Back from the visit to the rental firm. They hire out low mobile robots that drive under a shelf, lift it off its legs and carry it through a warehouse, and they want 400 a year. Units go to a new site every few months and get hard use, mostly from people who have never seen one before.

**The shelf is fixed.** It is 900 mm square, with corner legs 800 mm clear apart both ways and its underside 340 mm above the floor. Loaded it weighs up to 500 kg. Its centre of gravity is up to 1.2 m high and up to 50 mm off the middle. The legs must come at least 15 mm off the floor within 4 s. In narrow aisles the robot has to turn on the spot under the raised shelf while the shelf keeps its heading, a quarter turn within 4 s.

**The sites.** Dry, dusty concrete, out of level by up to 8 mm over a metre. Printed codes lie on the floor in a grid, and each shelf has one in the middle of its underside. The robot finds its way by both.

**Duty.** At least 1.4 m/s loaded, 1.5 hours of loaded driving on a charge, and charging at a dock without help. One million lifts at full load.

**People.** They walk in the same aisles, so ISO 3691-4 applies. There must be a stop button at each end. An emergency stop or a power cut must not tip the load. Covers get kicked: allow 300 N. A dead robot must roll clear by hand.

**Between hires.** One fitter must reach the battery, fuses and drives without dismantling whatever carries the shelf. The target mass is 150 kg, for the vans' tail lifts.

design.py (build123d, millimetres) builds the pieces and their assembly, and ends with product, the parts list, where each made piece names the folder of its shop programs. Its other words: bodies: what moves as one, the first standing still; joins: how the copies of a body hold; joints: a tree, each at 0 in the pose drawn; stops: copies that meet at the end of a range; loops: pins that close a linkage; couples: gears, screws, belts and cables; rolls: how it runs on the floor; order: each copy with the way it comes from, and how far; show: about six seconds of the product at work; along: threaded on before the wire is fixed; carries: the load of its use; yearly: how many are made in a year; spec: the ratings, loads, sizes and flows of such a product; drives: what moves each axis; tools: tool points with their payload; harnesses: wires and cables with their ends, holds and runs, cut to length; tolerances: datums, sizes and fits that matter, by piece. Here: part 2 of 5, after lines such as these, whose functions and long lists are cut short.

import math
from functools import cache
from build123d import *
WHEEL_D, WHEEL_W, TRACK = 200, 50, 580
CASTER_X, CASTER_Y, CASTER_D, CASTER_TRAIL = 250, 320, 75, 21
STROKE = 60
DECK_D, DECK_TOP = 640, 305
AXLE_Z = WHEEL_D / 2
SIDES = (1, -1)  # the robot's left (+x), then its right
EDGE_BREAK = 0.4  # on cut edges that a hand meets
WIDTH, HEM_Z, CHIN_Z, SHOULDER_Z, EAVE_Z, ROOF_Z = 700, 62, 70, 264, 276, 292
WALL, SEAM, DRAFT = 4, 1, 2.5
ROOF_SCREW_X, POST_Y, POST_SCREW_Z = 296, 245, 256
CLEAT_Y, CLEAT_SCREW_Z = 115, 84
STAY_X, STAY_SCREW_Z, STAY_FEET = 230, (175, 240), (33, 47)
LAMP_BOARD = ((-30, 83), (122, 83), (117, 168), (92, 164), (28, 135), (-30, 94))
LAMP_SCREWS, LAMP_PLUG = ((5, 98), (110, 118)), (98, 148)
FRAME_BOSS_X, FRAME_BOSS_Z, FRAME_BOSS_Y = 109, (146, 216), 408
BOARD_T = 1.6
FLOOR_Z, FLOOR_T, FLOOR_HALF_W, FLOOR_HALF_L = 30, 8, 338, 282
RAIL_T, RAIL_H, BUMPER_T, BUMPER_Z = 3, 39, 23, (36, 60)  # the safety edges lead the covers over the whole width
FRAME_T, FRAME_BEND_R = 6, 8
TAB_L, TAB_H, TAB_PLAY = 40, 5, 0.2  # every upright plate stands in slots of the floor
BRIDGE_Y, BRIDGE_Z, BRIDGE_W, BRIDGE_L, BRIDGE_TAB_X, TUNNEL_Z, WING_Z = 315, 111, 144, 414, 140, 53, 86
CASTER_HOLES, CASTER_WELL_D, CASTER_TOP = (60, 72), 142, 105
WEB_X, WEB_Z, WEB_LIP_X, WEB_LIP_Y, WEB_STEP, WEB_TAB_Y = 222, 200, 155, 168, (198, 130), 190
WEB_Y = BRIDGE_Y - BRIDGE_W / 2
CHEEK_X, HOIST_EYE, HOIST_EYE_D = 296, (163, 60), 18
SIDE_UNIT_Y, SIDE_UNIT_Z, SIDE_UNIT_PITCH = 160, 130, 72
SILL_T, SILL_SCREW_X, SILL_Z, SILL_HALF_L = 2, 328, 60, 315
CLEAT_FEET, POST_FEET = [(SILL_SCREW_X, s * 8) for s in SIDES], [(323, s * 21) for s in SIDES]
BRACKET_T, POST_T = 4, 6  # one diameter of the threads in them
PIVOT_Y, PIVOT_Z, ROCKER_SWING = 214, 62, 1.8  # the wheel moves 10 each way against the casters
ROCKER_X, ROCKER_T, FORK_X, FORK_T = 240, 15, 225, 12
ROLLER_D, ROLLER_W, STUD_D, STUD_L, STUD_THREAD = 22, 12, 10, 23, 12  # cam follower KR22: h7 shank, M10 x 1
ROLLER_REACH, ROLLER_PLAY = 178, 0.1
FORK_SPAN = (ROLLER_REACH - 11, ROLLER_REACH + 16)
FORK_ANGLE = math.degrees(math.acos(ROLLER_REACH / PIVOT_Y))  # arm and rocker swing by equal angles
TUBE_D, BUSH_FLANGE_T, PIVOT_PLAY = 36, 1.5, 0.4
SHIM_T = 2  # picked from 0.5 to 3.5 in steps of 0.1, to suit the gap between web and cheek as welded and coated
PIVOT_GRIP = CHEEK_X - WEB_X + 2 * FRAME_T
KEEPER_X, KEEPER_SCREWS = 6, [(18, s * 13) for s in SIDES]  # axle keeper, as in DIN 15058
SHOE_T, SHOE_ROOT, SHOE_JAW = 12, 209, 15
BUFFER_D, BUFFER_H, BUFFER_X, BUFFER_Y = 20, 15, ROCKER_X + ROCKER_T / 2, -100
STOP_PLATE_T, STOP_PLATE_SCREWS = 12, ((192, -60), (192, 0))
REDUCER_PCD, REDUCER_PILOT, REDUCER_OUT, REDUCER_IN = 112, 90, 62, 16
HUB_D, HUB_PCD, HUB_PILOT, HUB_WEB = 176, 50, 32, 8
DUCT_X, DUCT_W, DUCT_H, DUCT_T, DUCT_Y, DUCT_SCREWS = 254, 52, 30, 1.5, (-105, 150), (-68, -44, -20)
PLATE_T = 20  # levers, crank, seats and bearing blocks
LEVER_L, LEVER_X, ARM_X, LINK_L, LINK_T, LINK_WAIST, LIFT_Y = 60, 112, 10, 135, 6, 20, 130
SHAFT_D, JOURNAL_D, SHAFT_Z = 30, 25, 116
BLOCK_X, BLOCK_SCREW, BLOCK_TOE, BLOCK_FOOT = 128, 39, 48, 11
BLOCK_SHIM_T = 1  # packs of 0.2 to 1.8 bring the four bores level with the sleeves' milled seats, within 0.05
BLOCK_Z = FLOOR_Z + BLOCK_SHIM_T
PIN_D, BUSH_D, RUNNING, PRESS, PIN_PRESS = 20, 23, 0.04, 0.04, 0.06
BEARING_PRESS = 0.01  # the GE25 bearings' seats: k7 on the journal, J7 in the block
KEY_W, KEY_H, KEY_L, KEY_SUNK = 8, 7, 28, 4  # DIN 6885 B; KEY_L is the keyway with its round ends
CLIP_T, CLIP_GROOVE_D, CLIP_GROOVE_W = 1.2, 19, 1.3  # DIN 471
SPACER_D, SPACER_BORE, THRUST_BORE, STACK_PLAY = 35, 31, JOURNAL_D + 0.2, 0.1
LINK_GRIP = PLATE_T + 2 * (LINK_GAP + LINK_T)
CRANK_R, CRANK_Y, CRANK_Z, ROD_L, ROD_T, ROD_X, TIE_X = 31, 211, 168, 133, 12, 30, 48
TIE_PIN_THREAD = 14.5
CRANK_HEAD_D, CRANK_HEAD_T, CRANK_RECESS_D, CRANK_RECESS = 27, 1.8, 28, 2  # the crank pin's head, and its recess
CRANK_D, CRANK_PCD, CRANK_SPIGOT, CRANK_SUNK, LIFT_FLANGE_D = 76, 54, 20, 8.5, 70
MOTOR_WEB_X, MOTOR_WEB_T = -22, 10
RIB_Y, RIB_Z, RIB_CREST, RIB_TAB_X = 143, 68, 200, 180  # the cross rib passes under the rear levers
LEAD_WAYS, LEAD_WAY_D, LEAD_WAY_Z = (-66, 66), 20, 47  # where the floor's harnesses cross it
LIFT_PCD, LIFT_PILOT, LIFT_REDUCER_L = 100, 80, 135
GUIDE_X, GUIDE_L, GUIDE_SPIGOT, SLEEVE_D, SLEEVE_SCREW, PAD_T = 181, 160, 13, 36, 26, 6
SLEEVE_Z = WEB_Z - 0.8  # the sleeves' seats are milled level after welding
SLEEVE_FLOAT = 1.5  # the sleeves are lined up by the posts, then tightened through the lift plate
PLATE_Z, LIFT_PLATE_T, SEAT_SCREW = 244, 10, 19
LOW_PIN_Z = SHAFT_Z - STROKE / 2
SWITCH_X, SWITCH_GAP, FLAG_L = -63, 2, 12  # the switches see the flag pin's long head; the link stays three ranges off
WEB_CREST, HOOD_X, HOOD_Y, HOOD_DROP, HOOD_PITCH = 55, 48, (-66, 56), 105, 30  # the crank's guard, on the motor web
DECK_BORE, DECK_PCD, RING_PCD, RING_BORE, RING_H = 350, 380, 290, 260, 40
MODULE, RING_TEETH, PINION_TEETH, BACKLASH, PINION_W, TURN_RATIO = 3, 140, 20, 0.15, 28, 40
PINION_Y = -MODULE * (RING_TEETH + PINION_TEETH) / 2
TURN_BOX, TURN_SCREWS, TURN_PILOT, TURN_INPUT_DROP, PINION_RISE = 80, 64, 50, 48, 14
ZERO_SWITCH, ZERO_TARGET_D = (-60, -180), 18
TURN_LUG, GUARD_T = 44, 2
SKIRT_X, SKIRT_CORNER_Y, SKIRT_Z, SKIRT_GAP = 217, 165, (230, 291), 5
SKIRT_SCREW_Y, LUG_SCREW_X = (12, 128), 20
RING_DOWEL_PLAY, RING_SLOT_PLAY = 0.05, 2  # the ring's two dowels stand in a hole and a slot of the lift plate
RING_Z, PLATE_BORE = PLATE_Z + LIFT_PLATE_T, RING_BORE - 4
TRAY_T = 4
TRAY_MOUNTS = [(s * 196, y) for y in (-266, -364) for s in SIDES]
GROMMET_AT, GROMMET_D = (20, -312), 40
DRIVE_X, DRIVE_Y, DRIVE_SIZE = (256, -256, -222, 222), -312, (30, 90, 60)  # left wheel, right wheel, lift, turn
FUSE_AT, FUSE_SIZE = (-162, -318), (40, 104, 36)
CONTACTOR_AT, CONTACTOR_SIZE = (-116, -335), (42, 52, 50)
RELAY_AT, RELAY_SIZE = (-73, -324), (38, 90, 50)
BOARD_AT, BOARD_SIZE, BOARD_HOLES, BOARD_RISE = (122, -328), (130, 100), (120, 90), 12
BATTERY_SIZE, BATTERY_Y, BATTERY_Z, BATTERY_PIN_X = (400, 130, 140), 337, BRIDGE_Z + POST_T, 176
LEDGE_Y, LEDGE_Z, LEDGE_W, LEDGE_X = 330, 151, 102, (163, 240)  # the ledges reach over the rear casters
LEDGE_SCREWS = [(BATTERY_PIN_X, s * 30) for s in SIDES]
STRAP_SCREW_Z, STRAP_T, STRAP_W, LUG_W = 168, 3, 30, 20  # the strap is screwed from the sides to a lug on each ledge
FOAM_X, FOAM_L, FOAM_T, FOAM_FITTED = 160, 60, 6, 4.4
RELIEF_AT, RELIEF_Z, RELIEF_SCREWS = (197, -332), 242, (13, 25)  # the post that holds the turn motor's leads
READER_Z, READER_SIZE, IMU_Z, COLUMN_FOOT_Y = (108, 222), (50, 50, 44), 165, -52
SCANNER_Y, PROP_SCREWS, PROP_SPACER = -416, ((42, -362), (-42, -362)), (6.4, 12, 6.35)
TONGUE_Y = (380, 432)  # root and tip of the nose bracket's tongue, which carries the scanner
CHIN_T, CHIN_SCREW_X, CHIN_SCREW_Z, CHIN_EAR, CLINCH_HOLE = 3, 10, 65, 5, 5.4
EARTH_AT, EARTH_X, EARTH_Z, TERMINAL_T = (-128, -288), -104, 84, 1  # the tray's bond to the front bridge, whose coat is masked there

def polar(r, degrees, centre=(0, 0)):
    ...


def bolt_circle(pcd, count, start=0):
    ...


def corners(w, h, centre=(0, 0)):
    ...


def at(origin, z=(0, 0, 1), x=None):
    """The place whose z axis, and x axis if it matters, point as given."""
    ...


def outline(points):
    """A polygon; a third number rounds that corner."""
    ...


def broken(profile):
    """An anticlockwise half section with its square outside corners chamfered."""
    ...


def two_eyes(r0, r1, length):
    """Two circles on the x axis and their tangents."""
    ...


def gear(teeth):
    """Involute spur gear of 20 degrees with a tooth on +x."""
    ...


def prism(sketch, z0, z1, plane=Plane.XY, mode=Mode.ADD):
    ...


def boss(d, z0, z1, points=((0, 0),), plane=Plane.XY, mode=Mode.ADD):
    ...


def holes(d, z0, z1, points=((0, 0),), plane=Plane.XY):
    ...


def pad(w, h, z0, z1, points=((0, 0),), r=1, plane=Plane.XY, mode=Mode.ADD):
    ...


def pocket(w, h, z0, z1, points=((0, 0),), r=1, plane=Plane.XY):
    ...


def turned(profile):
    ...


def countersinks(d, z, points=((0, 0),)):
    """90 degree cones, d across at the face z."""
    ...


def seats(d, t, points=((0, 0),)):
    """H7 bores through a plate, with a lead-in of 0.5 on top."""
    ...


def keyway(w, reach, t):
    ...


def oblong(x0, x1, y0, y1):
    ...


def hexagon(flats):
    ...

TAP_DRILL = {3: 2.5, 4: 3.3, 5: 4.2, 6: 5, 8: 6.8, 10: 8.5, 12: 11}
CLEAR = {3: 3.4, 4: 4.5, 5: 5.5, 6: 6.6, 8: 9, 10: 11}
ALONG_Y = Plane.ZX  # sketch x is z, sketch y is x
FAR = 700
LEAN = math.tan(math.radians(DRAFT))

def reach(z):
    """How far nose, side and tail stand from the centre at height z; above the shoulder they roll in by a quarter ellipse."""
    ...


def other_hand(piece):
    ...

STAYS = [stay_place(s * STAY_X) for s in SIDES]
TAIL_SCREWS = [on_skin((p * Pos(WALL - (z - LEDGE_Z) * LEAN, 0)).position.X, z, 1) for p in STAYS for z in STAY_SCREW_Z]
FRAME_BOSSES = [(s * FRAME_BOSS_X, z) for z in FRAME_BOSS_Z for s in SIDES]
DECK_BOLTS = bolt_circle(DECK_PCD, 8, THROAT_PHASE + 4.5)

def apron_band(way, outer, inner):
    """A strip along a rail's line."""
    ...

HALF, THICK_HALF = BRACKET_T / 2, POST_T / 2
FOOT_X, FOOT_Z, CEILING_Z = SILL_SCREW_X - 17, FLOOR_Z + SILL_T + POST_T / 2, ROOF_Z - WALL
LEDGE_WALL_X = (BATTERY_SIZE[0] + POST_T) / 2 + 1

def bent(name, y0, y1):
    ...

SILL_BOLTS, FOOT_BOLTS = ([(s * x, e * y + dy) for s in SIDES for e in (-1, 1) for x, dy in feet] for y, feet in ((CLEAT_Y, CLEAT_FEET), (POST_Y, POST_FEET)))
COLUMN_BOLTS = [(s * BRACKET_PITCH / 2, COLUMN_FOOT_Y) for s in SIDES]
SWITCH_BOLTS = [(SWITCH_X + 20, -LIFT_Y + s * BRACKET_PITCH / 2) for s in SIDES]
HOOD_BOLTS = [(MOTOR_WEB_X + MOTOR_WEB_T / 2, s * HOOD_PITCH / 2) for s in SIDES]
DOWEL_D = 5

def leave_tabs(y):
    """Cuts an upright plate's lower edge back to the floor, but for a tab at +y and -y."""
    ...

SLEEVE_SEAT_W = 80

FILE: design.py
@cache
def make_side_web():
    step_y, step_z = WEB_STEP
    notch = [(WEB_LIP_Y, step_z, 16), (step_y, step_z, 10), (step_y, WING_Z, 14), (FAR, WING_Z), (FAR, DECK_TOP), (WEB_LIP_Y, DECK_TOP)]
    with BuildPart() as p:
        bent("web", -WEB_Y, WEB_Y)
        for s in SIDES:
            prism(outline([(s * q[0], *q[1:]) for q in notch]), 0, FAR, Plane.YZ, Mode.SUBTRACT)
        leave_tabs(WEB_TAB_Y)
        pocket(176, 108, 0, FAR, [(0, AXLE_Z)], 20, Plane.YZ)  # the wheel motor passes
        holes(PIN_D, 0, FAR, [(s * PIVOT_Y, PIVOT_Z) for s in SIDES], Plane.YZ)
        pocket(FAR, SLEEVE_SEAT_W, SLEEVE_Z, WEB_Z, [(GUIDE_X, s * LIFT_Y) for s in SIDES])
        holes(SLEEVE_D + SLEEVE_FLOAT + 0.5, WEB_Z - FRAME_T, WEB_Z, [(GUIDE_X, s * LIFT_Y) for s in SIDES])
        holes(5, WEB_Z - FRAME_T, WEB_Z, [(GUIDE_X, s * LIFT_Y + e * SLEEVE_SCREW) for s in SIDES for e in SIDES])
        holes(6, WEB_Z - FRAME_T, WEB_Z, sorted({(x, s * y) for x, y in STOP_PLATE_SCREWS for s in SIDES}))
    return p.part


@cache
def make_pivot_cheek():
    """Carries the outer end of a pivot pin, and a unit behind the plastic flank; x runs away from the wheel and y up."""
    near, far, top = SIDE_UNIT_Y - 18, SIDE_UNIT_Y + 18, SIDE_UNIT_Z + SIDE_UNIT_PITCH / 2 + 8
    with BuildPart() as p:
        prism(outline([(near, FLOOR_Z), (WEB_Y, FLOOR_Z), (WEB_Y, WING_Z), (far, WING_Z + 8, 12), (far, top, 6), (near, top, 6)]), 0, FRAME_T)
        prism(oblong(WEB_TAB_Y - TAB_L / 2, WEB_TAB_Y + TAB_L / 2, FLOOR_Z - TAB_H, FLOOR_Z), 0, FRAME_T)
        seats(PIN_D, FRAME_T, [(PIVOT_Y, PIVOT_Z)])
        holes(6, 0, FRAME_T, [(PIVOT_Y - x, PIVOT_Z + y) for x, y in KEEPER_SCREWS])
        holes(4, 0, FRAME_T, [(SIDE_UNIT_Y, SIDE_UNIT_Z + s * SIDE_UNIT_PITCH / 2) for s in SIDES])
        holes(HOIST_EYE_D, 0, FRAME_T, [HOIST_EYE])  # for the workshop's hoist, with the covers off
    return p.part


@cache
def make_motor_web():
    """Carries the lift reducer between the cross rib and the rear bridge, which take the twist of the rod's pull in their own planes."""
    front, leg, tab = (y - CRANK_Y for y in (RIB_Y + FRAME_T, WEB_Y, WEB_TAB_Y))
    step, foot = BRIDGE_Z - CRANK_Z, FLOOR_Z - CRANK_Z
    with BuildPart() as p:
        prism(outline([(front, foot), (leg, foot), (leg, step, FRAME_BEND_R + FRAME_T - 1), (57, step), (57, WEB_CREST, 30), (front, WEB_CREST, 16)]), 0, MOTOR_WEB_T)
        prism(oblong(tab - TAB_L / 2, tab + TAB_L / 2, foot - TAB_H, foot), 0, MOTOR_WEB_T)
        seats(LIFT_PILOT, MOTOR_WEB_T)
        holes(CLEAR[10], 0, MOTOR_WEB_T, bolt_circle(LIFT_PCD, 4, 45))
        for d, depth in ((4, 8), (TAP_DRILL[4], 11)):
            holes(d, WEB_CREST - depth, WEB_CREST, [(MOTOR_WEB_T / 2, y) for _, y in HOOD_BOLTS], ALONG_Y)
    return p.part


@cache
def make_cross_rib():
    """Runs from side web to side web, and ties the motor web's front edge to the floor behind the rear bearing blocks; y runs up."""
    end, flank = WEB_X - FRAME_T, LEVER_X - LINK_GRIP / 2 - 4
    with BuildPart() as p:
        prism(outline([(-end, FLOOR_Z), (end, FLOOR_Z), (end, RIB_Z), (flank, RIB_Z, 20), (-4, RIB_Z + 50, 20), (-4, RIB_CREST, 4), (MOTOR_WEB_X - 10, RIB_CREST, 4),
                       (10 - flank, RIB_Z, 40), (-end, RIB_Z)]), 0, FRAME_T)
        for x in (s * RIB_TAB_X for s in SIDES):
            prism(oblong(x - TAB_L / 2, x + TAB_L / 2, FLOOR_Z - TAB_H, FLOOR_Z), 0, FRAME_T)
        holes(LEAD_WAY_D, 0, FRAME_T, [(x, LEAD_WAY_Z) for x in LEAD_WAYS])
    return p.part


@cache
def make_crank_guard():
    """Keeps leads and hands from the crank."""
    with BuildPart() as p:
        bent("hood", *HOOD_Y)
        holes(CLEAR[4], 0, GUARD_T, HOOD_BOLTS)
    return p.part


BUMPER_LEAD_Z, RAIL_HOLE = 48, 12
CHIN_EAR_X = CHIN_SCREW_X + 10


@cache
def make_bumper_rail(way):
    with BuildPart() as p:
        prism(apron_band(way, 0, RAIL_T), 0, RAIL_H)
        holes(RAIL_HOLE, -FAR, FAR, [(BUMPER_LEAD_Z - FLOOR_Z, 0)], ALONG_Y)
        if way < 0:
            prism(apron_band(way, 0, RAIL_T) & oblong(-CHIN_EAR_X, CHIN_EAR_X, -FAR, 0), RAIL_H, RAIL_H + CHIN_EAR)
            holes(CLINCH_HOLE, -FAR, 0, [(CHIN_SCREW_Z - FLOOR_Z, s * CHIN_SCREW_X) for s in SIDES], ALONG_Y)
    return p.part


POST_FOOT_L = 58


@cache
def make_sill():
    with BuildPart() as p:
        bent("sill", -SILL_HALF_L, SILL_HALF_L)
        chamfer(p.edges().group_by(Axis.Z)[-1], EDGE_BREAK)
        pocket(31, POST_FOOT_L + 4, 0, SILL_Z, [(SILL_SCREW_X, s * POST_Y) for s in SIDES], 2)  # it comes off past the cover posts
        holes(CLEAR[6], 0, SILL_Z, SILL_BOLTS[:4])
    return p.part


def flank_thread(d, z):
    holes(d, -WALL - POST_T - 1, 0, plane=Plane(at((reach(z)[1], 0, z), (1, 0, LEAN))))


@cache
def make_panel_cleat():
    with BuildPart() as p:
        bent("cleat", -16, 16)
        holes(CLEAR[6], 0, SILL_Z, CLEAT_FEET)
        flank_thread(6, CLEAT_SCREW_Z)
    return p.part


@cache
def make_cover_post():
    with BuildPart() as p:
        bent("post", -12, 12)
        pad(22, POST_FOOT_L, FLOOR_Z, FLOOR_Z + POST_T, [(FOOT_X + 11, 0)], 4)
        holes(CLEAR[6], 0, SILL_Z, POST_FEET)
        holes(4, EAVE_Z, ROOF_Z, [(ROOF_SCREW_X, 0)])
        flank_thread(4, POST_SCREW_Z)
    return p.part


@cache
def make_tail_stay():
    with BuildPart() as p:
        bent("stay", -10, 10)
        holes(CLEAR[6], 0, POST_T, [(-x, 0) for x in STAY_FEET])
        for place in TAIL_SCREWS[:2]:
            holes(4, -WALL - POST_T - 1, 0, plane=Plane(STAYS[0].inverse() * place))
    return p.part


@cache
def make_battery_ledge():
    """Its foot carries an end of the battery, its lug the strap, and its top a tail stay."""
    stay_bolts = [(STAYS[0] * Pos(-x, 0)).position for x in STAY_FEET]
    with BuildPart() as p:
        bent("ledge", -LEDGE_W / 2, LEDGE_W / 2)
        root = LEDGE_Z - 2 * POST_T
        prism(oblong(0, FAR, -LUG_W / 2 - POST_T, LUG_W / 2 + POST_T), root - 3, LEDGE_Z, mode=Mode.SUBTRACT)
        prism(outline([(-LUG_W / 2, root - 3), (LUG_W / 2, root - 3), *((s * LUG_W / 2, STRAP_SCREW_Z + 9, 4) for s in SIDES)]), LEDGE_WALL_X - THICK_HALF, LEDGE_WALL_X + THICK_HALF, Plane.YZ)
        holes(CLEAR[6], BRIDGE_Z, BATTERY_Z, LEDGE_SCREWS)
        countersinks(13.5, BATTERY_Z, LEDGE_SCREWS)
        holes(DOWEL_D, BRIDGE_Z, BATTERY_Z, [(BATTERY_PIN_X, 0)])
        holes(5, 0, FAR, [(0, STRAP_SCREW_Z)], Plane.YZ)
        holes(6, BATTERY_Z, LEDGE_Z, [(q.X, s * (q.Y - LEDGE_Y)) for q in stay_bolts for s in SIDES])
    return p.part


@cache
def make_roof_prop():
    """Stands under the top shell ahead of the deck, where a hand leans; +x points forward."""
    with BuildPart() as p:
        bent("prop", -10, 10)
        holes(CLEAR[6], 0, BRACKET_T)
    return p.part


@cache
def make_cable_post():
    with BuildPart() as p:
        bent("relief", -7, 7)
        holes(CLEAR[4], 0, BRACKET_T, [(x, 0) for x in RELIEF_SCREWS])
    return p.part


SCANNER_PITCH, TONGUE_W = 40, 56
SCANNER_BOLTS = [(-SCANNER_Y, s * SCANNER_PITCH / 2) for s in SIDES]


@cache
def make_nose_bracket():
    """Two uprights carry the window frame, and a tongue between them the scanner. Two forks slide onto the roof props' spacers; +x points forward."""
    inner, outer, top = FRAME_BOSS_X - 11, FRAME_BOSS_X + 25, BRIDGE_Z + POST_T
    with BuildPart() as p:
        bent("nose", -outer, outer)
        pocket(2 * (POST_T + FRAME_BEND_R + 4), 2 * inner, 0, DECK_TOP, [(FRAME_BOSS_Y, 0)], 3)
        pad(TONGUE_Y[1] - TONGUE_Y[0], TONGUE_W, BRIDGE_Z, top, [(sum(TONGUE_Y) / 2, 0)], 4)
        r = PROP_SPACER[1] / 2 + TAB_PLAY
        fork = outline([(-17, -r - 4), (-9, -r), (r + 2, -r, 5), (r + 2, r, 5), (-9, r), (-17, r + 4)])
        for x, y in PROP_SCREWS:
            prism(Pos(-y, x) * fork, 0, top, mode=Mode.SUBTRACT)
        holes(CLEAR[4], 0, top, SCANNER_BOLTS)
        holes(CLEAR[4], 0, FAR, FRAME_BOSSES, Plane.YZ)
    return p.part


@cache
def make_chin_stay():
    """Locks the nose to the bumper rail, in the gap between chin and bumper; +x points forward."""
    with BuildPart() as p:
        bent("chin", -TONGUE_W / 2, TONGUE_W / 2)
        holes(CLEAR[4], CHIN_Z, BRIDGE_Z, SCANNER_BOLTS)
        holes(CLEAR[4], 0, FAR, [(s * CHIN_SCREW_X, CHIN_SCREW_Z) for s in SIDES], Plane.YZ)
    return p.part


READER_PITCH = 34


@cache
def make_reader_bracket():
    with BuildPart() as p:
        bent("column", -25, 25)
        holes(CLEAR[6], 0, SILL_Z, [(y, x) for x, y in COLUMN_BOLTS])
        holes(18, -FAR, 0, [(0, z) for z in READER_Z], Plane.YZ)
        holes(CLEAR[4], -FAR, 0, [(s * READER_PITCH / 2, z) for z in READER_Z for s in SIDES], Plane.YZ)
        holes(4, -FAR, 0, [(s * READER_PITCH / 2, IMU_Z) for s in SIDES], Plane.YZ)
    return p.part


@cache
def make_switch_bracket():
    with BuildPart() as p:
        bent("switch", -22, 22)
        holes(CLEAR[6], 0, SILL_Z, [(x, y + LIFT_Y) for x, y in SWITCH_BOLTS])
        holes(12, -FAR, 0, [(0, LOW_PIN_Z + h) for h in (0, STROKE)], Plane.YZ)
    return p.part


@cache
def make_cable_channel():
    with BuildPart() as p:
        bent("channel", *DUCT_Y)
        holes(CLEAR[5], 0, DUCT_T, [(0, y) for y in DUCT_SCREWS])
    return p.part


@cache
def make_battery_strap():
    with BuildPart() as p:
        bent("strap", -STRAP_W / 2, STRAP_W / 2)
        holes(CLEAR[5], -FAR, FAR, [(0, STRAP_SCREW_Z)], Plane.YZ)
    return p.part


@cache
def make_battery_pad():
    """Foam under the strap, drawn free: the battery squeezes it by a good quarter."""
    with BuildPart() as p:
        pad(FOAM_L, STRAP_W, -FOAM_T, 0)
    return p.part


EAR = 5  # a unit's screws stand so far beyond its case
TRAY_UNITS = [*(((x, DRIVE_Y), DRIVE_SIZE) for x in DRIVE_X), (FUSE_AT, FUSE_SIZE), (CONTACTOR_AT, CONTACTOR_SIZE), (RELAY_AT, RELAY_SIZE)]
RELIEF_BOLTS = [(RELIEF_AT[0], RELIEF_AT[1] + y) for y in RELIEF_SCREWS]
UNIT_BOLTS = [(x, y + e * (size[1] / 2 + EAR)) for (x, y), size in TRAY_UNITS for e in SIDES]


@cache
def make_electrics_tray():
    half = [(55, -346, 4), (55, -382, 4), (225, -382, 10), (276, -362, 10), (276, -250, 6)]
    with BuildPart() as p:
        prism(outline(half + [(-x, y, r) for x, y, r in half[::-1]]), 0, TRAY_T)
        holes(CLEAR[6], 0, TRAY_T, TRAY_MOUNTS)
        holes(4, 0, TRAY_T, UNIT_BOLTS + RELIEF_BOLTS)
        holes(5, 0, TRAY_T, [EARTH_AT])
        holes(4.2, 0, TRAY_T, corners(*BOARD_HOLES, BOARD_AT))  # clinch standoffs
        holes(GROMMET_D, 0, TRAY_T, [GROMMET_AT])
    return p.part


# ================================================================ wheel drives and bogies
PIVOT = (PIVOT_Y, PIVOT_Z - AXLE_Z)
ROLLER = polar(ROLLER_REACH, FORK_ANGLE, (-PIVOT_Y, PIVOT_Z))
PIVOT_EYE_R, FIXTURE_HOLES = 25, ((24, 48), polar(130, FORK_ANGLE))


@cache
def make_rocker():
    """x runs rearward and y up from the wheel's axis. Nose and crest meet the buffers."""
    swing, nose, shoe = math.sin(math.radians(ROCKER_SWING)), BUFFER_Y - BUFFER_D / 2, CASTER_TOP - AXLE_Z
    under = FLOOR_Z + BUFFER_H + (PIVOT_Y - nose) * swing - AXLE_Z
    crest = WEB_Z - BUFFER_H - (PIVOT_Y + BUFFER_D / 2) * swing - AXLE_Z
    high, heel = shoe + SHOE_T + SHOE_JAW, PIVOT_Y + PIVOT_EYE_R
    with BuildPart() as p:
        prism(outline([(nose - 4, under, 4), (-66, under, 20), (-30, -68, 40), (30, -68, 40), (70, -56, 40), (heel, PIVOT[1] - PIVOT_EYE_R - 1, 25),
                       (heel, high, 3), (84, high, 40), (34, crest, 24), (-34, crest, 24), (-88, 68, 14), (-76, -14, 30), (nose - 4, under + 16, 4)]), 0, ROCKER_T)
        prism(oblong(SHOE_ROOT, FAR, shoe - TAB_PLAY, shoe + SHOE_T), 0, ROCKER_T, mode=Mode.SUBTRACT)
        pocket(92, 42, 0, ROCKER_T, [(128, -13)], 16)
        seats(REDUCER_PILOT, ROCKER_T)
        seats(TUBE_D, ROCKER_T, [PIVOT])
        holes(CLEAR[8], 0, ROCKER_T, bolt_circle(REDUCER_PCD, 8, 22.5))
        seats(STUD_D, ROCKER_T, [(ROLLER[0], ROLLER[1] - AXLE_Z)])
    return p.part


def fork_slot(stock=0):
    """The roller's track in the caster arm."""
    with BuildSketch() as s:
        with Locations(polar(FORK_SPAN[1], FORK_ANGLE)):
            SlotCenterToCenter(2 * (FORK_SPAN[1] - FORK_SPAN[0]), ROLLER_D + ROLLER_PLAY - 2 * stock, rotation=FORK_ANGLE)
    return s.sketch


@cache
def make_caster_arm(stock=0):
    """x runs rearward and y up from the pivot."""
    along = lambda u, v, r: (*polar(v, FORK_ANGLE + 90, polar(u, FORK_ANGLE)), r)
    shoe, eye = CASTER_TOP - PIVOT_Z, PIVOT_EYE_R
    high = shoe + SHOE_T + SHOE_JAW
    with BuildPart() as p:
        prism(outline([(-eye, high, 3), (-eye, -eye, 24), (10, -eye, 25), along(FORK_SPAN[1], -21, 2), along(FORK_SPAN[1], 25, 4), (58, high, 40)]), 0, FORK_T)
        prism(oblong(-FAR, PIVOT_Y - SHOE_ROOT, shoe - TAB_PLAY, shoe + SHOE_T), 0, FORK_T, mode=Mode.SUBTRACT)
        prism(fork_slot(stock), 0, FORK_T, mode=Mode.SUBTRACT)
        seats(TUBE_D, FORK_T)
        holes(CLEAR[6], 0, FORK_T, FIXTURE_HOLES)
    return p.part


@cache
def make_caster_shoe():
    """x runs outward and y toward the pivot. The arm lies against the inner side of its notch, the rocker against the outer."""
    half, root = CASTER_HOLES[0] / 2 + 9, CASTER_Y - SHOE_ROOT
    inner, outer, back = FORK_X - CASTER_X, ROCKER_X + ROCKER_T - CASTER_X, CASTER_HOLES[1] / 2 + 9
    with BuildPart() as p:
        prism(outline([(-half, -back, 9), (half, -back, 9), (half, back, 20), (outer + 12, root + 6, 3), (inner - 12, root + 6, 3), (-half, back, 20)]), 0, SHOE_T)
        prism(oblong(inner, outer, root, FAR), 0, SHOE_T, mode=Mode.SUBTRACT)
        holes(40, 0, SHOE_T, [(0, -6)])
        holes(8, 0, SHOE_T, corners(*CASTER_HOLES))
    return p.part


def journal(z, length, d=PIN_D):
    """Profile of a pin's end from z: journal, circlip groove and lead-in."""
    r, g, floor = d / 2, z + length, CLIP_GROOVE_D / 2
    return [(r, z), (r, g), (floor, g), (floor, g + CLIP_GROOVE_W), (r, g + CLIP_GROOVE_W), (r, g + 3.2), (r - 0.8, g + 4), (0, g + 4)]


def headed_pin(head):
    return [(0, -head), (11.5, -head), (12, 0.5 - head), (12, 0), *journal(0, LINK_GRIP, PIN_D - RUNNING)]


def rod_pin(first, last):
    """Pressed into a lever up to its collar; first and last are the planes of its rods."""
    start = first - EYE_W / 2
    return [(0, 0.5), (PRESS_R - 0.5, 0.5), (PRESS_R, 1.5), (PRESS_R, PLATE_T), (13.5, PLATE_T), (13.5, start), *journal(start, last - first + EYE_W + STACK_PLAY, PIN_D - 0.02)]


def crank_pin():
    """Pressed into the crank from behind; its head is shut in between the crank and the reducer's flange."""
    r, back, start = CRANK_HEAD_D / 2, CRANK_RECESS - CRANK_HEAD_T, ROD_X - EYE_W / 2
    return [(0, back), (r - 0.5, back), (r, back + 0.5), (r, CRANK_RECESS), (PRESS_R, CRANK_RECESS), (PRESS_R, start - 1), (PRESS_R - 0.3, start),
            *journal(start, EYE_W + STACK_PLAY, PIN_D - 0.02)]


EYE_W, EYE_D = 16, 35  # GE20 spherical plain bearing
PRESS_R, JOURNAL_R = (BUSH_D + PIN_PRESS) / 2, (JOURNAL_D + BEARING_PRESS) / 2
SLEEVE_TOP = PLATE_Z - PAD_T - SLEEVE_Z
HUB_FACE = ROCKER_X + REDUCER_OUT - TRACK / 2
SHAFT_END, STACK_END = BLOCK_X + PLATE_T + 1, LEVER_X + PLATE_T / 2 + STACK_PLAY
TUBE_ENDS = (WEB_X + BUSH_FLANGE_T + PIVOT_PLAY / 2, CHEEK_X - SHIM_T - BUSH_FLANGE_T - PIVOT_PLAY / 2)
TUBE_L, TUBE_R, COLLAR = TUBE_ENDS[1] - TUBE_ENDS[0], (TUBE_D - RUNNING) / 2, (FORK_X + FORK_T - TUBE_ENDS[0], ROCKER_X - TUBE_ENDS[0])

# Half sections (r, z) of the turned pieces.
PROFILES = {
    "rocker pin": [(0, -2), (9, -2), ((PIN_D - RUNNING) / 2, 0), ((PIN_D - RUNNING) / 2, PIVOT_GRIP + 9), (9, PIVOT_GRIP + 10), (0, PIVOT_GRIP + 10)],
    "pivot tube": [(BUSH_D / 2 + 0.5, 0), (TUBE_R - 0.5, 0), (TUBE_R, 0.5), (TUBE_R, COLLAR[0]), (21, COLLAR[0]), (21, COLLAR[1]), (TUBE_R, COLLAR[1]),
                   (TUBE_R, TUBE_L - 0.5), (TUBE_R - 0.5, TUBE_L), (BUSH_D / 2 + 0.5, TUBE_L), (BUSH_D / 2, TUBE_L - 0.5), (BUSH_D / 2, 0.5)],
    "link pin": headed_pin(3),
    "flag pin": headed_pin(FLAG_L),
    "crank pin": crank_pin(),
    "arm pin": rod_pin(ROD_X, TIE_X),
    "tie pin": rod_pin(TIE_X, TIE_X),
    "rock shaft": [(r, s * z) for s in (-1, 1) for r, z in ((SHAFT_D / 2 - 0.02, STACK_END - 0.5), (SHAFT_D / 2 - 0.5, STACK_END), (JOURNAL_R, STACK_END),
                                                              (JOURNAL_R, SHAFT_END - 1), (JOURNAL_R - 1, SHAFT_END), (0, SHAFT_END))[::s]],
    "guide post": [(0, -GUIDE_L), (9, -GUIDE_L), ((PIN_D - RUNNING) / 2, 3 - GUIDE_L), ((PIN_D - RUNNING) / 2, 0), (6.48, 0), (6.48, 9), (6, 9.5), (0, 9.5)],
    "guide sleeve": [(BUSH_D / 2 + 0.5, -42), (SLEEVE_D / 2 - 1, -42), (SLEEVE_D / 2, -41), (SLEEVE_D / 2, 0), (32, 0), (32, 8), (SLEEVE_D / 2, 8), (SLEEVE_D / 2, SLEEVE_TOP),
                     (BUSH_D / 2 + 0.5, SLEEVE_TOP), (BUSH_D / 2, SLEEVE_TOP - 0.5), (BUSH_D / 2, -41.5)],
    "wheel hub": broken([(HUB_D / 2 - 9, -WHEEL_W / 2), (HUB_D / 2, -WHEEL_W / 2), (HUB_D / 2, WHEEL_W / 2), (HUB_D / 2 - 9, WHEEL_W / 2), (HUB_D / 2 - 13, HUB_FACE + HUB_WEB),
                         (HUB_PILOT / 2, HUB_FACE + HUB_WEB), (HUB_PILOT / 2, HUB_FACE + 0.5), (HUB_PILOT / 2 + 0.5, HUB_FACE), (HUB_D / 2 - 13, HUB_FACE)]),
}


KEEPER_SLOT = (PIVOT_GRIP - 0.2, PIVOT_GRIP + BRACKET_T + 0.3)


@cache
def make_rocker_pin():
    with BuildPart() as p:
        turned(PROFILES["rocker pin"])
        prism(oblong(KEEPER_X, PIN_D, -PIN_D, PIN_D), *KEEPER_SLOT, mode=Mode.SUBTRACT)
    return p.part


@cache
def make_pin_keeper():
    with BuildPart() as p:
        pad(22, 44, 0, BRACKET_T, [(KEEPER_X + 11.1, 0)], 3)
        holes(CLEAR[6], 0, BRACKET_T, KEEPER_SCREWS)
    return p.part


@cache
def make_pivot_tube():
    """Sets the two bushes apart. The arm is welded against one side of its collar, the rocker against the other."""
    with BuildPart() as p:
        turned(PROFILES["pivot tube"])
    return p.part


@cache
def make_wheel_hub():
    with BuildPart() as p:
        turned(PROFILES["wheel hub"])
        holes(CLEAR[5], 0, WHEEL_W, bolt_circle(HUB_PCD, 8))
        holes(6, 0, WHEEL_W, bolt_circle(HUB_PCD + 4, 2, 22.5))  # jacking screws
    return p.part


@cache
def make_tyre():
    r, w = WHEEL_D / 2, WHEEL_W / 2 - 1
    with BuildPart() as p:
        turned([(HUB_D / 2, -w), (r, 1 - w, 4), (r, w - 1, 4), (HUB_D / 2, w)])
    return p.part


@cache
def make_stop_plate():
    """Carries the rocker's upper buffer and the cable channel."""
    inner, outer, front = 176, DUCT_X + 8, DUCT_SCREWS[0] - 8
    with BuildPart() as p:
        prism(outline([(inner, front, 6), (outer, front, 6), (outer, 16, 6), (inner, 16, 6)]), 0, STOP_PLATE_T)
        pocket(52, 30, 0, STOP_PLATE_T, [(214, -31)], 8)
        holes(CLEAR[6], 0, STOP_PLATE_T, STOP_PLATE_SCREWS)
        holes(6, 0, STOP_PLATE_T, [(BUFFER_X, 0)])
        holes(5, 0, STOP_PLATE_T, [(DUCT_X, y) for y in DUCT_SCREWS])
    return p.part


# ================================================================ lift
KEYWAY_DEPTH, CENTRE_DEPTH = 3.3, 4
KEY_SEAT_W = KEY_W - PRESS / 2  # P9
LEVER_HUB_R, LEVER_END_R = 24, 17


@cache
def make_rock_shaft():
    """The lifting levers are keyed toward +x, the upright one toward +y."""
    floor = SHAFT_D / 2 - KEY_SUNK
    with BuildPart() as p:
        turned(PROFILES["rock shaft"])
        with Locations((0, 0, SHAFT_END - CENTRE_DEPTH / 2)):
            Cone(0, CENTRE_DEPTH * math.tan(math.pi / 6), CENTRE_DEPTH, mode=Mode.SUBTRACT)  # centre hole
        with BuildSketch(Plane.YZ.offset(floor)):
            with Locations(*[(0, s * LEVER_X) for s in SIDES]):
                SlotOverall(KEY_L, KEY_SEAT_W, rotation=90)
        extrude(amount=KEY_H, mode=Mode.SUBTRACT)
        with BuildSketch(ALONG_Y.offset(floor)):
            with Locations((ARM_X, 0)):
                SlotOverall(KEY_L, KEY_SEAT_W)
        extrude(amount=KEY_H, mode=Mode.SUBTRACT)
    return p.part


@cache
def make_lever():
    with BuildPart() as p:
        prism(two_eyes(LEVER_HUB_R, LEVER_END_R, LEVER_L), 0, PLATE_T)
        seats(SHAFT_D, PLATE_T)
        seats(BUSH_D, PLATE_T, [(LEVER_L, 0)])
        keyway(KEY_W, SHAFT_D / 2 + KEYWAY_DEPTH, PLATE_T)
        holes(6, -LEVER_HUB_R, 0, [(0, PLATE_T / 2)], Plane.YZ)
    return p.part


@cache
def make_lever_spacer(length):
    with BuildPart() as p:
        boss(SPACER_D, 0, length)
        holes(SPACER_BORE, 0, length)
    return p.part


@cache
def make_thrust_ring():
    """Shuts in the levers and spacers; the bearing's inner ring holds it against the shaft's shoulder."""
    with BuildPart() as p:
        boss(SPACER_D, 0, BLOCK_X - STACK_END)
        holes(THRUST_BORE, 0, BLOCK_X - STACK_END)
    return p.part


SPACER_L = {"long": LEVER_X + ARM_X - PLATE_T, "short": LEVER_X - ARM_X - PLATE_T}
CRANK_BOLTS = bolt_circle(CRANK_PCD, 6, 180)[1:]


@cache
def make_crank(recess=True):
    """Centred on the reducer's flange and bolted to it; the pin stands in the place of the sixth screw."""
    with BuildPart() as p:
        prism(Rot(0, 0, 180) * two_eyes(CRANK_D / 2, LEVER_END_R + 2, CRANK_R), 0, PLATE_T)
        seats(CRANK_SPIGOT, PLATE_T)
        seats(BUSH_D, PLATE_T, [(-CRANK_R, 0)])
        holes(CLEAR[8], 0, PLATE_T, CRANK_BOLTS)
        holes(14, PLATE_T - CRANK_SUNK, PLATE_T, CRANK_BOLTS)
        if recess:
            holes(CRANK_RECESS_D, 0, CRANK_RECESS, [(-CRANK_R, 0)])
            with Locations((-CRANK_R, 0, CRANK_RECESS)):
                Cone(BUSH_D / 2 + 0.5, 0, BUSH_D / 2 + 0.5, align=(Align.CENTER, Align.CENTER, Align.MIN), mode=Mode.SUBTRACT)  # lead-in
    return p.part


def dog_bone(length, eye, waist, t):
    with BuildSketch() as s:
        with Locations((0, 0), (length, 0)):
            Circle(eye)
        Rectangle(length, waist, align=(Align.MIN, Align.CENTER))
        fillet([v for v in s.vertices() if abs(v.Y) > 1], 15)
    extrude(s.sketch, amount=t)


def rod(length):
    dog_bone(length, EYE_D / 2 + 7, 22, ROD_T)
    seats(EYE_D - PRESS, ROD_T, [(0, 0), (length, 0)])


@cache
def make_connecting_rod():
    with BuildPart() as p:
        rod(ROD_L)
    return p.part


@cache
def make_tie_rod():
    with BuildPart() as p:
        rod(2 * LIFT_Y)
    return p.part


@cache
def make_link_plate():
    with BuildPart() as p:
        dog_bone(LINK_L, LEVER_END_R, LINK_WAIST, LINK_T)  # the waist passes the lift reducer
        seats(PIN_D, LINK_T, [(0, 0), (LINK_L, 0)])
    return p.part


@cache
def make_link_pin():
    with BuildPart() as p:
        turned(PROFILES["link pin"])
    return p.part


@cache
def make_flag_pin():
    with BuildPart() as p:
        turned(PROFILES["flag pin"])
    return p.part


def end_thread():
    """The rods stand far out from their levers, so an end screw draws each pin's collar tight."""
    holes(10, 0, TIE_PIN_THREAD)
    holes(TAP_DRILL[10], 0, TIE_PIN_THREAD + 4)


@cache
def make_tie_pin():
    with BuildPart() as p:
        turned(PROFILES["tie pin"])
        end_thread()
    return p.part


@cache
def make_crank_pin():
    with BuildPart() as p:
        turned(PROFILES["crank pin"])
    return p.part


@cache
def make_arm_pin():
    with BuildPart() as p:
        turned(PROFILES["arm pin"])
        end_thread()
    return p.part


SHAFT_BEARING_D = 42  # GE25 spherical plain bearing


@cache
def make_bearing_block():
    sole, toe = BLOCK_Z - SHAFT_Z, BLOCK_TOE
    half = [(toe, sole), (toe, sole + BLOCK_FOOT, 2), (22, sole + BLOCK_FOOT, 6), (29, -5, 30), (29, 29, 24)]
    with BuildPart() as p:
        prism(outline(half + [(-q[0], *q[1:]) for q in half[::-1]]), 0, PLATE_T)
        holes(SHAFT_BEARING_D - 4, 0, PLATE_T)
        holes(SHAFT_BEARING_D - BEARING_PRESS, 2, PLATE_T)
        countersinks(SHAFT_BEARING_D + 1, PLATE_T)
        holes(CLEAR[8], sole, sole + BLOCK_FOOT, [(PLATE_T / 2, s * BLOCK_SCREW) for s in SIDES], ALONG_Y)
        holes(DOWEL_D + 0.1, sole, sole + 8.5, [(PLATE_T / 2, 0)], ALONG_Y)
    return p.part


@cache
def make_block_shim():
    with BuildPart() as p:
        pad(PLATE_T, 2 * BLOCK_TOE, 0, BLOCK_SHIM_T)
        holes(CLEAR[8], 0, BLOCK_SHIM_T, [(0, s * BLOCK_SCREW) for s in SIDES])
        holes(CLEAR[DOWEL_D], 0, BLOCK_SHIM_T)
    return p.part


SEAT_RISE = PLATE_Z - LOW_PIN_Z - LINK_L


@cache
def make_lift_seat():
    with BuildPart() as p:
        prism(outline([(-28, -18, 16), (28, -18, 16), (28, SEAT_RISE), (-28, SEAT_RISE)]), 0, PLATE_T)
        seats(BUSH_D, PLATE_T)
        for d, depth in ((8, 13), (TAP_DRILL[8], 17)):
            holes(d, SEAT_RISE - depth, SEAT_RISE, [(PLATE_T / 2, s * SEAT_SCREW) for s in SIDES], ALONG_Y)
    return p.part


@cache
def make_guide_post():
    with BuildPart() as p:
        turned(PROFILES["guide post"])
        holes(8, -7.5, 10)
        holes(TAP_DRILL[8], -11.5, 10)
    return p.part


@cache
def make_guide_sleeve():
    with BuildPart() as p:
        turned(PROFILES["guide sleeve"])
        holes(5 + SLEEVE_FLOAT, 0, 8, [(0, s * SLEEVE_SCREW) for s in SIDES])
    return p.part


@cache
def make_rest_pad():
    """Takes the lift plate when it is down."""
    with BuildPart() as p:
        boss(SLEEVE_D, 0, PAD_T)
        holes(PIN_D + 0.5, 0, PAD_T)
    return p.part


LIFT_POINTS, GUIDES = corners(2 * LEVER_X, 2 * LIFT_Y), corners(2 * GUIDE_X, 2 * LIFT_Y)
SEAT_BOLTS = [(x, y + e * SEAT_SCREW) for x, y in LIFT_POINTS for e in SIDES]
RING_BOLTS, RING_DOWELS = bolt_circle(RING_PCD, 8, 22.5), bolt_circle(RING_PCD, 2)
DOWEL_SEAT_D = DOWEL_D + RING_DOWEL_PLAY
TURN_BOLTS = corners(TURN_SCREWS, TURN_SCREWS, (0, PINION_Y))
SLEEVE_BOLTS, ACCESS_D = [(x, y + e * SLEEVE_SCREW) for x, y in GUIDES for e in SIDES], 11
LUG_Y = PINION_Y - TURN_LUG
# The skirts' screws in the lift plate's edge, front skirt first; z points out of the edge.
SKIRT_BOLTS = [*(at((s * LUG_SCREW_X, LUG_Y, LIFT_PLATE_T / 2), (0, -1, 0)) for s in SIDES),
               *(at((s * SKIRT_X, way * y, LIFT_PLATE_T / 2), (s, 0, 0)) for way in (-1, 1) for s in SIDES for y in SKIRT_SCREW_Y)]


def dowel_seats():
    """The hole places the slewing ring; the slot points at the hole and only clocks it, whatever the dowels' distance."""
    hole, slot = RING_DOWELS
    with BuildSketch() as s:
        with Locations(hole):
            Circle(DOWEL_SEAT_D / 2)
        with Locations(slot):
            SlotCenterToCenter(RING_SLOT_PLAY, DOWEL_SEAT_D)
    return s.sketch


@cache
def make_lift_plate(bore=PLATE_BORE):
    half = [(TURN_LUG, LUG_Y, 10), (TURN_LUG, -222, 20), (96, -168, 30), (200, -168, 12), (200, 168, 12)]
    with BuildPart() as p:
        prism(outline(half + [(-x, y, r) for x, y, r in half[::-1]]), 0, LIFT_PLATE_T)
        pad(2 * SKIRT_X, 2 * SKIRT_SCREW_Y[0] + 20, 0, LIFT_PLATE_T, r=3)  # ears for the skirts
        pad(2 * SKIRT_X, 20, 0, LIFT_PLATE_T, [(0, s * SKIRT_SCREW_Y[1]) for s in SIDES], 3)
        holes(bore, 0, LIFT_PLATE_T)
        holes(CLEAR[8], 0, LIFT_PLATE_T, SEAT_BOLTS)
        countersinks(18, LIFT_PLATE_T, SEAT_BOLTS)
        holes(8, 0, LIFT_PLATE_T, RING_BOLTS)
        prism(dowel_seats(), 0, LIFT_PLATE_T, mode=Mode.SUBTRACT)
        chamfer(p.edges(Select.LAST).group_by(Axis.Z)[-1], EDGE_BREAK)
        holes(GUIDE_SPIGOT, 0, LIFT_PLATE_T, GUIDES)
        seats(TURN_PILOT, LIFT_PLATE_T, [(0, PINION_Y)])
        holes(CLEAR[6], 0, LIFT_PLATE_T, TURN_BOLTS)
        holes(12, 0, LIFT_PLATE_T, [ZERO_SWITCH])
        holes(ACCESS_D, 0, LIFT_PLATE_T, SLEEVE_BOLTS)
        for d, depth in ((4, 8), (TAP_DRILL[4], 11)):
            for place in SKIRT_BOLTS:
                holes(d, -depth, 0, plane=Plane(place))
    return p.part


def skirt(name):
    """Rises with the lift plate and stays in the roof's opening, so that gears and linkage are shut in; y runs up from the plate's underside."""
    bent(name, *(z - PLATE_Z for z in SKIRT_Z))
    holes(CLEAR[4], -FAR, FAR, [(LIFT_PLATE_T / 2, y) for y in SKIRT_SCREW_Y], Plane.YZ)


@cache
def make_front_skirt():
    with BuildPart() as p:
        skirt("front skirt")
        holes(CLEAR[4], 0, FAR, [(s * LUG_SCREW_X, LIFT_PLATE_T / 2) for s in SIDES])
    return p.part


@cache
def make_rear_skirt():
    with BuildPart() as p:
        skirt("rear skirt")
    return p.part


PINION_KEY = (6, PIN_D / 2 + 2.8)  # DIN 6885: width, and floor from the axis


@cache
def make_pinion():
    with BuildPart() as p:
        prism(gear(PINION_TEETH), 0, PINION_W)
        seats(PIN_D, PINION_W)
        keyway(*PINION_KEY, PINION_W)
    return p.part


# ================================================================ boards
@cache
def make_main_board():
    with BuildPart() as p:
        pad(*BOARD_SIZE, 0, BOARD_T, r=3)
        holes(3.2, 0, BOARD_T, corners(*BOARD_HOLES))
    return p.part


@cache
def make_left_lamp_board():
    with BuildPart() as p:
        prism(outline(LAMP_BOARD), 0, BOARD_T)
        holes(3.2, 0, BOARD_T, LAMP_SCREWS)
    return p.part


@cache
def make_right_lamp_board():
    return other_hand(make_left_lamp_board())


# ================================================================ bought drives and bearings
# Servo frames: flange, pilot, bolt circle, screw, shaft, length with brake and encoder.
SERVO = {750: (80, 70, 90, 6, 19, 157), 400: (60, 50, 70, 5, 14, 135)}
SERVO_KEY = {750: (6, 2.8), 400: (5, 2.3)}  # DIN 6885: the key's side, and the keyway's depth in the hub
SERVO_FLANGE_T, SERVO_GLAND, LEAD_GAP, SUN_D, SUN_L = 8, 16, 16, 20, 14
# The motor's keyed shaft slides into the reducer's hub, so that no force goes through bearings or encoder. A screw across the slit of the
# hub's collar then draws it shut, through a port in the reducer's case.
CLAMP_WALL, CLAMP_Z, CLAMP_SLIT, CLAMP_PLAY = 12, (4, 18), 1.5, 0.02
CLAMP_SCREW, CLAMP_OFFSET, CLAMP_SEAT, CLAMP_TAPPED = 4, 4.5, 6, 12
PORT_D, PORT_FLAT, PORT_SQUEEZE = 8, 10, 0.2
PORTS = {750: (-15, 60), 400: (0, 31)}  # the port's lean, which takes it between two flange screws, and the height of the flat at its mouth


def square(side, z0, z1, plane=Plane.XY):
    pad(side, side, z0, z1, r=side / 12, plane=plane)


@cache
def make_servo(watts):
    """The shaft points to +z, the two leads to +y."""
    side, pilot, pcd, screw, shaft, length = SERVO[watts]
    with BuildPart() as p:
        square(side, 28 - length, 0)
        pocket(side * 0.4, side * 0.4, -length, -SERVO_FLANGE_T, corners(side, side), 5)
        for z in (-length * 0.55, -length * 0.62):  # joints of stator, brake and end shield
            with BuildSketch(Plane.XY.offset(z)):
                Rectangle(side + 2, side + 2)
                Rectangle(side - 2, side - 2, mode=Mode.SUBTRACT)
            extrude(amount=1, mode=Mode.SUBTRACT)
        boss(side * 0.75, -length, 28 - length)  # encoder
        boss(pilot - RUNNING, 0, 3)
        boss(12, side / 2, side / 2 + 6, [(-SERVO_GLAND, s * LEAD_GAP / 2) for s in SIDES], ALONG_Y)
        holes(CLEAR[screw], -SERVO_FLANGE_T, 0, bolt_circle(pcd, 4, 45))
        holes(shaft + 0.1, 20 - length, 3)
    return p.part


@cache
def make_servo_rotor(watts):
    *_, shaft, length = SERVO[watts]
    key, _ = SERVO_KEY[watts]
    with BuildPart() as p:
        boss(shaft - CLAMP_PLAY, 20.1 - length, 28)
        chamfer(p.edges().sort_by(Axis.Z)[-1], 0.5)
        pad(key, key, 8, 26, [(shaft / 2 - 0.5, 0)], 0.2)
    return p.part


def clamp_axis(watts, place=Pos()):
    """Where the clamp screw crosses the slit, with z toward its head; place is the motor's flange."""
    return place * Rot(0, 0, PORTS[watts][0]) * at((0, SERVO[watts][4] / 2 + CLAMP_OFFSET, sum(CLAMP_Z) / 2), (1, 0, 0))


def servo_seat(watts, plane, depth):
    """A reducer's input side; the plane's normal points into it."""
    _, pilot, pcd, screw, shaft, _ = SERVO[watts]
    holes(pilot, 0, 3.5, plane=plane)
    holes(screw, 0, 12, bolt_circle(pcd, 4, 45), plane)
    holes(2 * shaft + 0.1, 0, depth, plane=plane)
    holes(shaft + 2 * CLAMP_WALL + 2, 0, CLAMP_Z[1] + 1, plane=plane)
    port, mouth = Plane(clamp_axis(watts, plane.location)), PORTS[watts][1]
    holes(PORT_D, 0, mouth, plane=port)
    prism(oblong(-PORT_FLAT / 2, PORT_FLAT / 2, -PORT_FLAT / 2, PORT_FLAT / 2), mouth, FAR, port, Mode.SUBTRACT)


@cache
def make_reducer_input(watts, length, sun=0):
    """The clamping hub on the motor's shaft; a planetary unit's sun reaches on into the carrier."""
    shaft, (key, key_depth), (mouth, neck) = SERVO[watts][4], SERVO_KEY[watts], CLAMP_Z
    lean, screw = Plane.XY.rotated((0, 0, PORTS[watts][0])), Plane(clamp_axis(watts))
    with BuildPart() as p:
        boss(2 * shaft, mouth, length)
        boss(shaft + 2 * CLAMP_WALL, mouth, neck)
        boss(SUN_D, mouth, length + sun)
        holes(shaft, mouth, 30)
        keyway(key, shaft / 2 + key_depth, 30)
        prism(oblong(-CLAMP_SLIT / 2, CLAMP_SLIT / 2, -shaft / 2 - CLAMP_WALL / 2, FAR), mouth, neck, lean, Mode.SUBTRACT)
        prism(oblong(-FAR, CLAMP_SLIT / 2, -FAR, FAR), neck, neck + CLAMP_SLIT, lean, Mode.SUBTRACT)  # frees the jaw opposite the key
        holes(CLAMP_SCREW, -FAR, 0, plane=screw)
        holes(CLEAR[CLAMP_SCREW], 0, CLAMP_SEAT, plane=screw)
        holes(PORT_D, CLAMP_SEAT, FAR, plane=screw)
    return p.part


@cache
def make_port_plug():
    """Drawn free: the port squeezes its stem."""
    with BuildPart() as p:
        boss(PORT_D + PORT_SQUEEZE, -6, 0)
        chamfer(p.edges().sort_by(Axis.Z)[0], 0.8)
        boss(PORT_FLAT - 0.5, 0, 1)
    return p.part


@cache
def make_wheel_reducer():
    with BuildPart() as p:
        square(SERVO[750][0], -REDUCER_IN, -10)
        boss(128, -10, 0)
        boss(REDUCER_PILOT - RUNNING, 0, REDUCER_OUT - 12.5)
        chamfer(p.edges().sort_by(Axis.Z)[-1], 1)
        holes(8, -10, 0, bolt_circle(REDUCER_PCD, 8, 22.5))
        servo_seat(750, Plane.XY.offset(-REDUCER_IN), 100)
    return p.part


@cache
def make_wheel_flange():
    with BuildPart() as p:
        boss(38, 21, REDUCER_OUT - 12)
        boss(66, REDUCER_OUT - 12, REDUCER_OUT)
        boss(HUB_PILOT - RUNNING, REDUCER_OUT, REDUCER_OUT + 5)
        holes(SUN_D + 0.1, 21, 21 + SUN_L)
        holes(5, REDUCER_OUT - 11, REDUCER_OUT, bolt_circle(HUB_PCD, 8))
    return p.part


@cache
def make_lift_reducer():
    with BuildPart() as p:
        square(SERVO[400][0] + 4, -LIFT_REDUCER_L, 30 - LIFT_REDUCER_L)
        boss(115, 30 - LIFT_REDUCER_L, 0)
        boss(LIFT_PILOT - RUNNING, 0, 16)
        chamfer(p.edges().sort_by(Axis.Z)[-1], 1)
        holes(LIFT_FLANGE_D + 0.1, 1.9, 16)
        holes(10, -18, 0, bolt_circle(LIFT_PCD, 4, 45))
        servo_seat(400, Plane.XY.offset(-LIFT_REDUCER_L), 150)
    return p.part


@cache
def make_lift_output():
    face = -MOTOR_WEB_X
    with BuildPart() as p:
        boss(28, -60, 2)
        boss(LIFT_FLANGE_D, 2, face)
        boss(CRANK_SPIGOT - 0.02, face, face + 4)
        chamfer(p.edges().sort_by(Axis.Z)[-1], 0.5)
        holes(SUN_D + 0.1, -60, SUN_L - 60)
        holes(8, face - 17, face, bolt_circle(CRANK_PCD, 6))
    return p.part


TURN_INPUT_X = 56
TURN_INPUT = Plane((TURN_INPUT_X, 0, -TURN_INPUT_DROP), x_dir=(0, 0, -1), z_dir=(-1, 0, 0))


@cache
def make_turn_reducer():
    with BuildPart() as p:
        square(TURN_BOX, -TURN_BOX, 0)
        square(SERVO[400][0] + 4, 0, 20, TURN_INPUT)
        boss(TURN_PILOT - RUNNING, 0, 6)
        chamfer(p.edges().sort_by(Axis.Z)[-1], 1)
        holes(6, -12, 0, corners(TURN_SCREWS, TURN_SCREWS))
        holes(28.1, -60, 6)
        servo_seat(400, TURN_INPUT, TURN_INPUT_X)
    return p.part


@cache
def make_turn_output():
    top = PINION_RISE + PINION_W - 0.5
    with BuildPart() as p:
        boss(28, -59.9, PINION_RISE)
        boss(PIN_D - 0.02, PINION_RISE, top)
        pad(6, 6, PINION_RISE + 2, top - 2, [(PIN_D / 2 - 0.5, 0)], 0.3)
        holes(8, top - 18, top)
    return p.part


RACE_R, RING_FLANGE = 176, 12


@cache
def make_slewing_inner():
    bore, z = RING_BORE / 2, RING_H / 2
    with BuildPart() as p:
        turned([(bore, 0), (RACE_R - 10, 0), (RACE_R - 10, 2), (RACE_R, 2), (RACE_R, z - 5), (RACE_R + 5, z), (RACE_R, z + 5), (RACE_R, RING_H - 8),
                (RACE_R - 18, RING_H - 8), (RACE_R - 18, RING_FLANGE), (bore, RING_FLANGE)])
        holes(CLEAR[8], 0, RING_FLANGE, RING_BOLTS)
        holes(DOWEL_D, 0, RING_FLANGE, RING_DOWELS)
    return p.part


@cache
def make_slewing_gear():
    r, z = RACE_R + 0.05, RING_H / 2
    with BuildPart() as p:
        prism(gear(RING_TEETH), 5, 31)
        boss(DECK_PCD + 24, 31, RING_H)
        revolve(Plane.XZ * outline([(0, 0), (r, 0), (r, z - 5), (r + 5, z), (r, z + 5), (r, RING_H), (0, RING_H)]), Axis.Z, mode=Mode.SUBTRACT)
        holes(8, RING_H - 16, RING_H, DECK_BOLTS)
        holes(ZERO_TARGET_D, 5, 11, [ZERO_SWITCH])  # the zero switch's target
    return p.part


@cache
def make_tube(bore, d, length):
    """Bushes and washers."""
    with BuildPart() as p:
        boss(d, 0, length)
        holes(bore, 0, length)
    return p.part


@cache
def make_pivot_bush():
    with BuildPart() as p:
        boss(30, -BUSH_FLANGE_T, 0)
        boss(BUSH_D, 0, 20)
        holes(PIN_D + 0.02, -BUSH_FLANGE_T, 20)
    return p.part


@cache
def make_roller():  # stud and needle roller as one
    r, rib, rib_t = STUD_D / 2, 8.75, 0.6
    top = ROLLER_W + 2 * rib_t
    with BuildPart() as p:
        turned([(0, -STUD_L), (r - 0.5, -STUD_L), (r, 0.5 - STUD_L), (r, 0), (rib, 0), (rib, rib_t), (ROLLER_D / 2, rib_t, 0.5), (ROLLER_D / 2, top - rib_t, 0.5),
                (rib, top - rib_t), (rib, top), (0, top)])
        prism(hexagon(5), top - 5, top, mode=Mode.SUBTRACT)
    return p.part


@cache
def make_spherical_ring(bore, d, w, outer):
    """One ring of a spherical plain bearing, about its centre; ISO 12240-1 series E."""
    ball = (bore + d) / 4 + 1
    with BuildPart() as p:
        boss(d, -w / 2, w / 2)
        Sphere(ball + 0.04 * outer, mode=Mode.SUBTRACT if outer else Mode.INTERSECT)
        holes(bore, -w, w)
    return p.part


CASTER_PLATE_T = 7


@cache
def make_caster_plate():
    with BuildPart() as p:
        pad(CASTER_HOLES[0] + 18, CASTER_HOLES[1] + 18, CASTER_TOP - CASTER_PLATE_T, CASTER_TOP, r=8)
        boss(68, 91, CASTER_TOP - CASTER_PLATE_T)
        holes(30.1, 91, 100)
        holes(CLEAR[8], 91, CASTER_TOP, corners(*CASTER_HOLES))
    return p.part
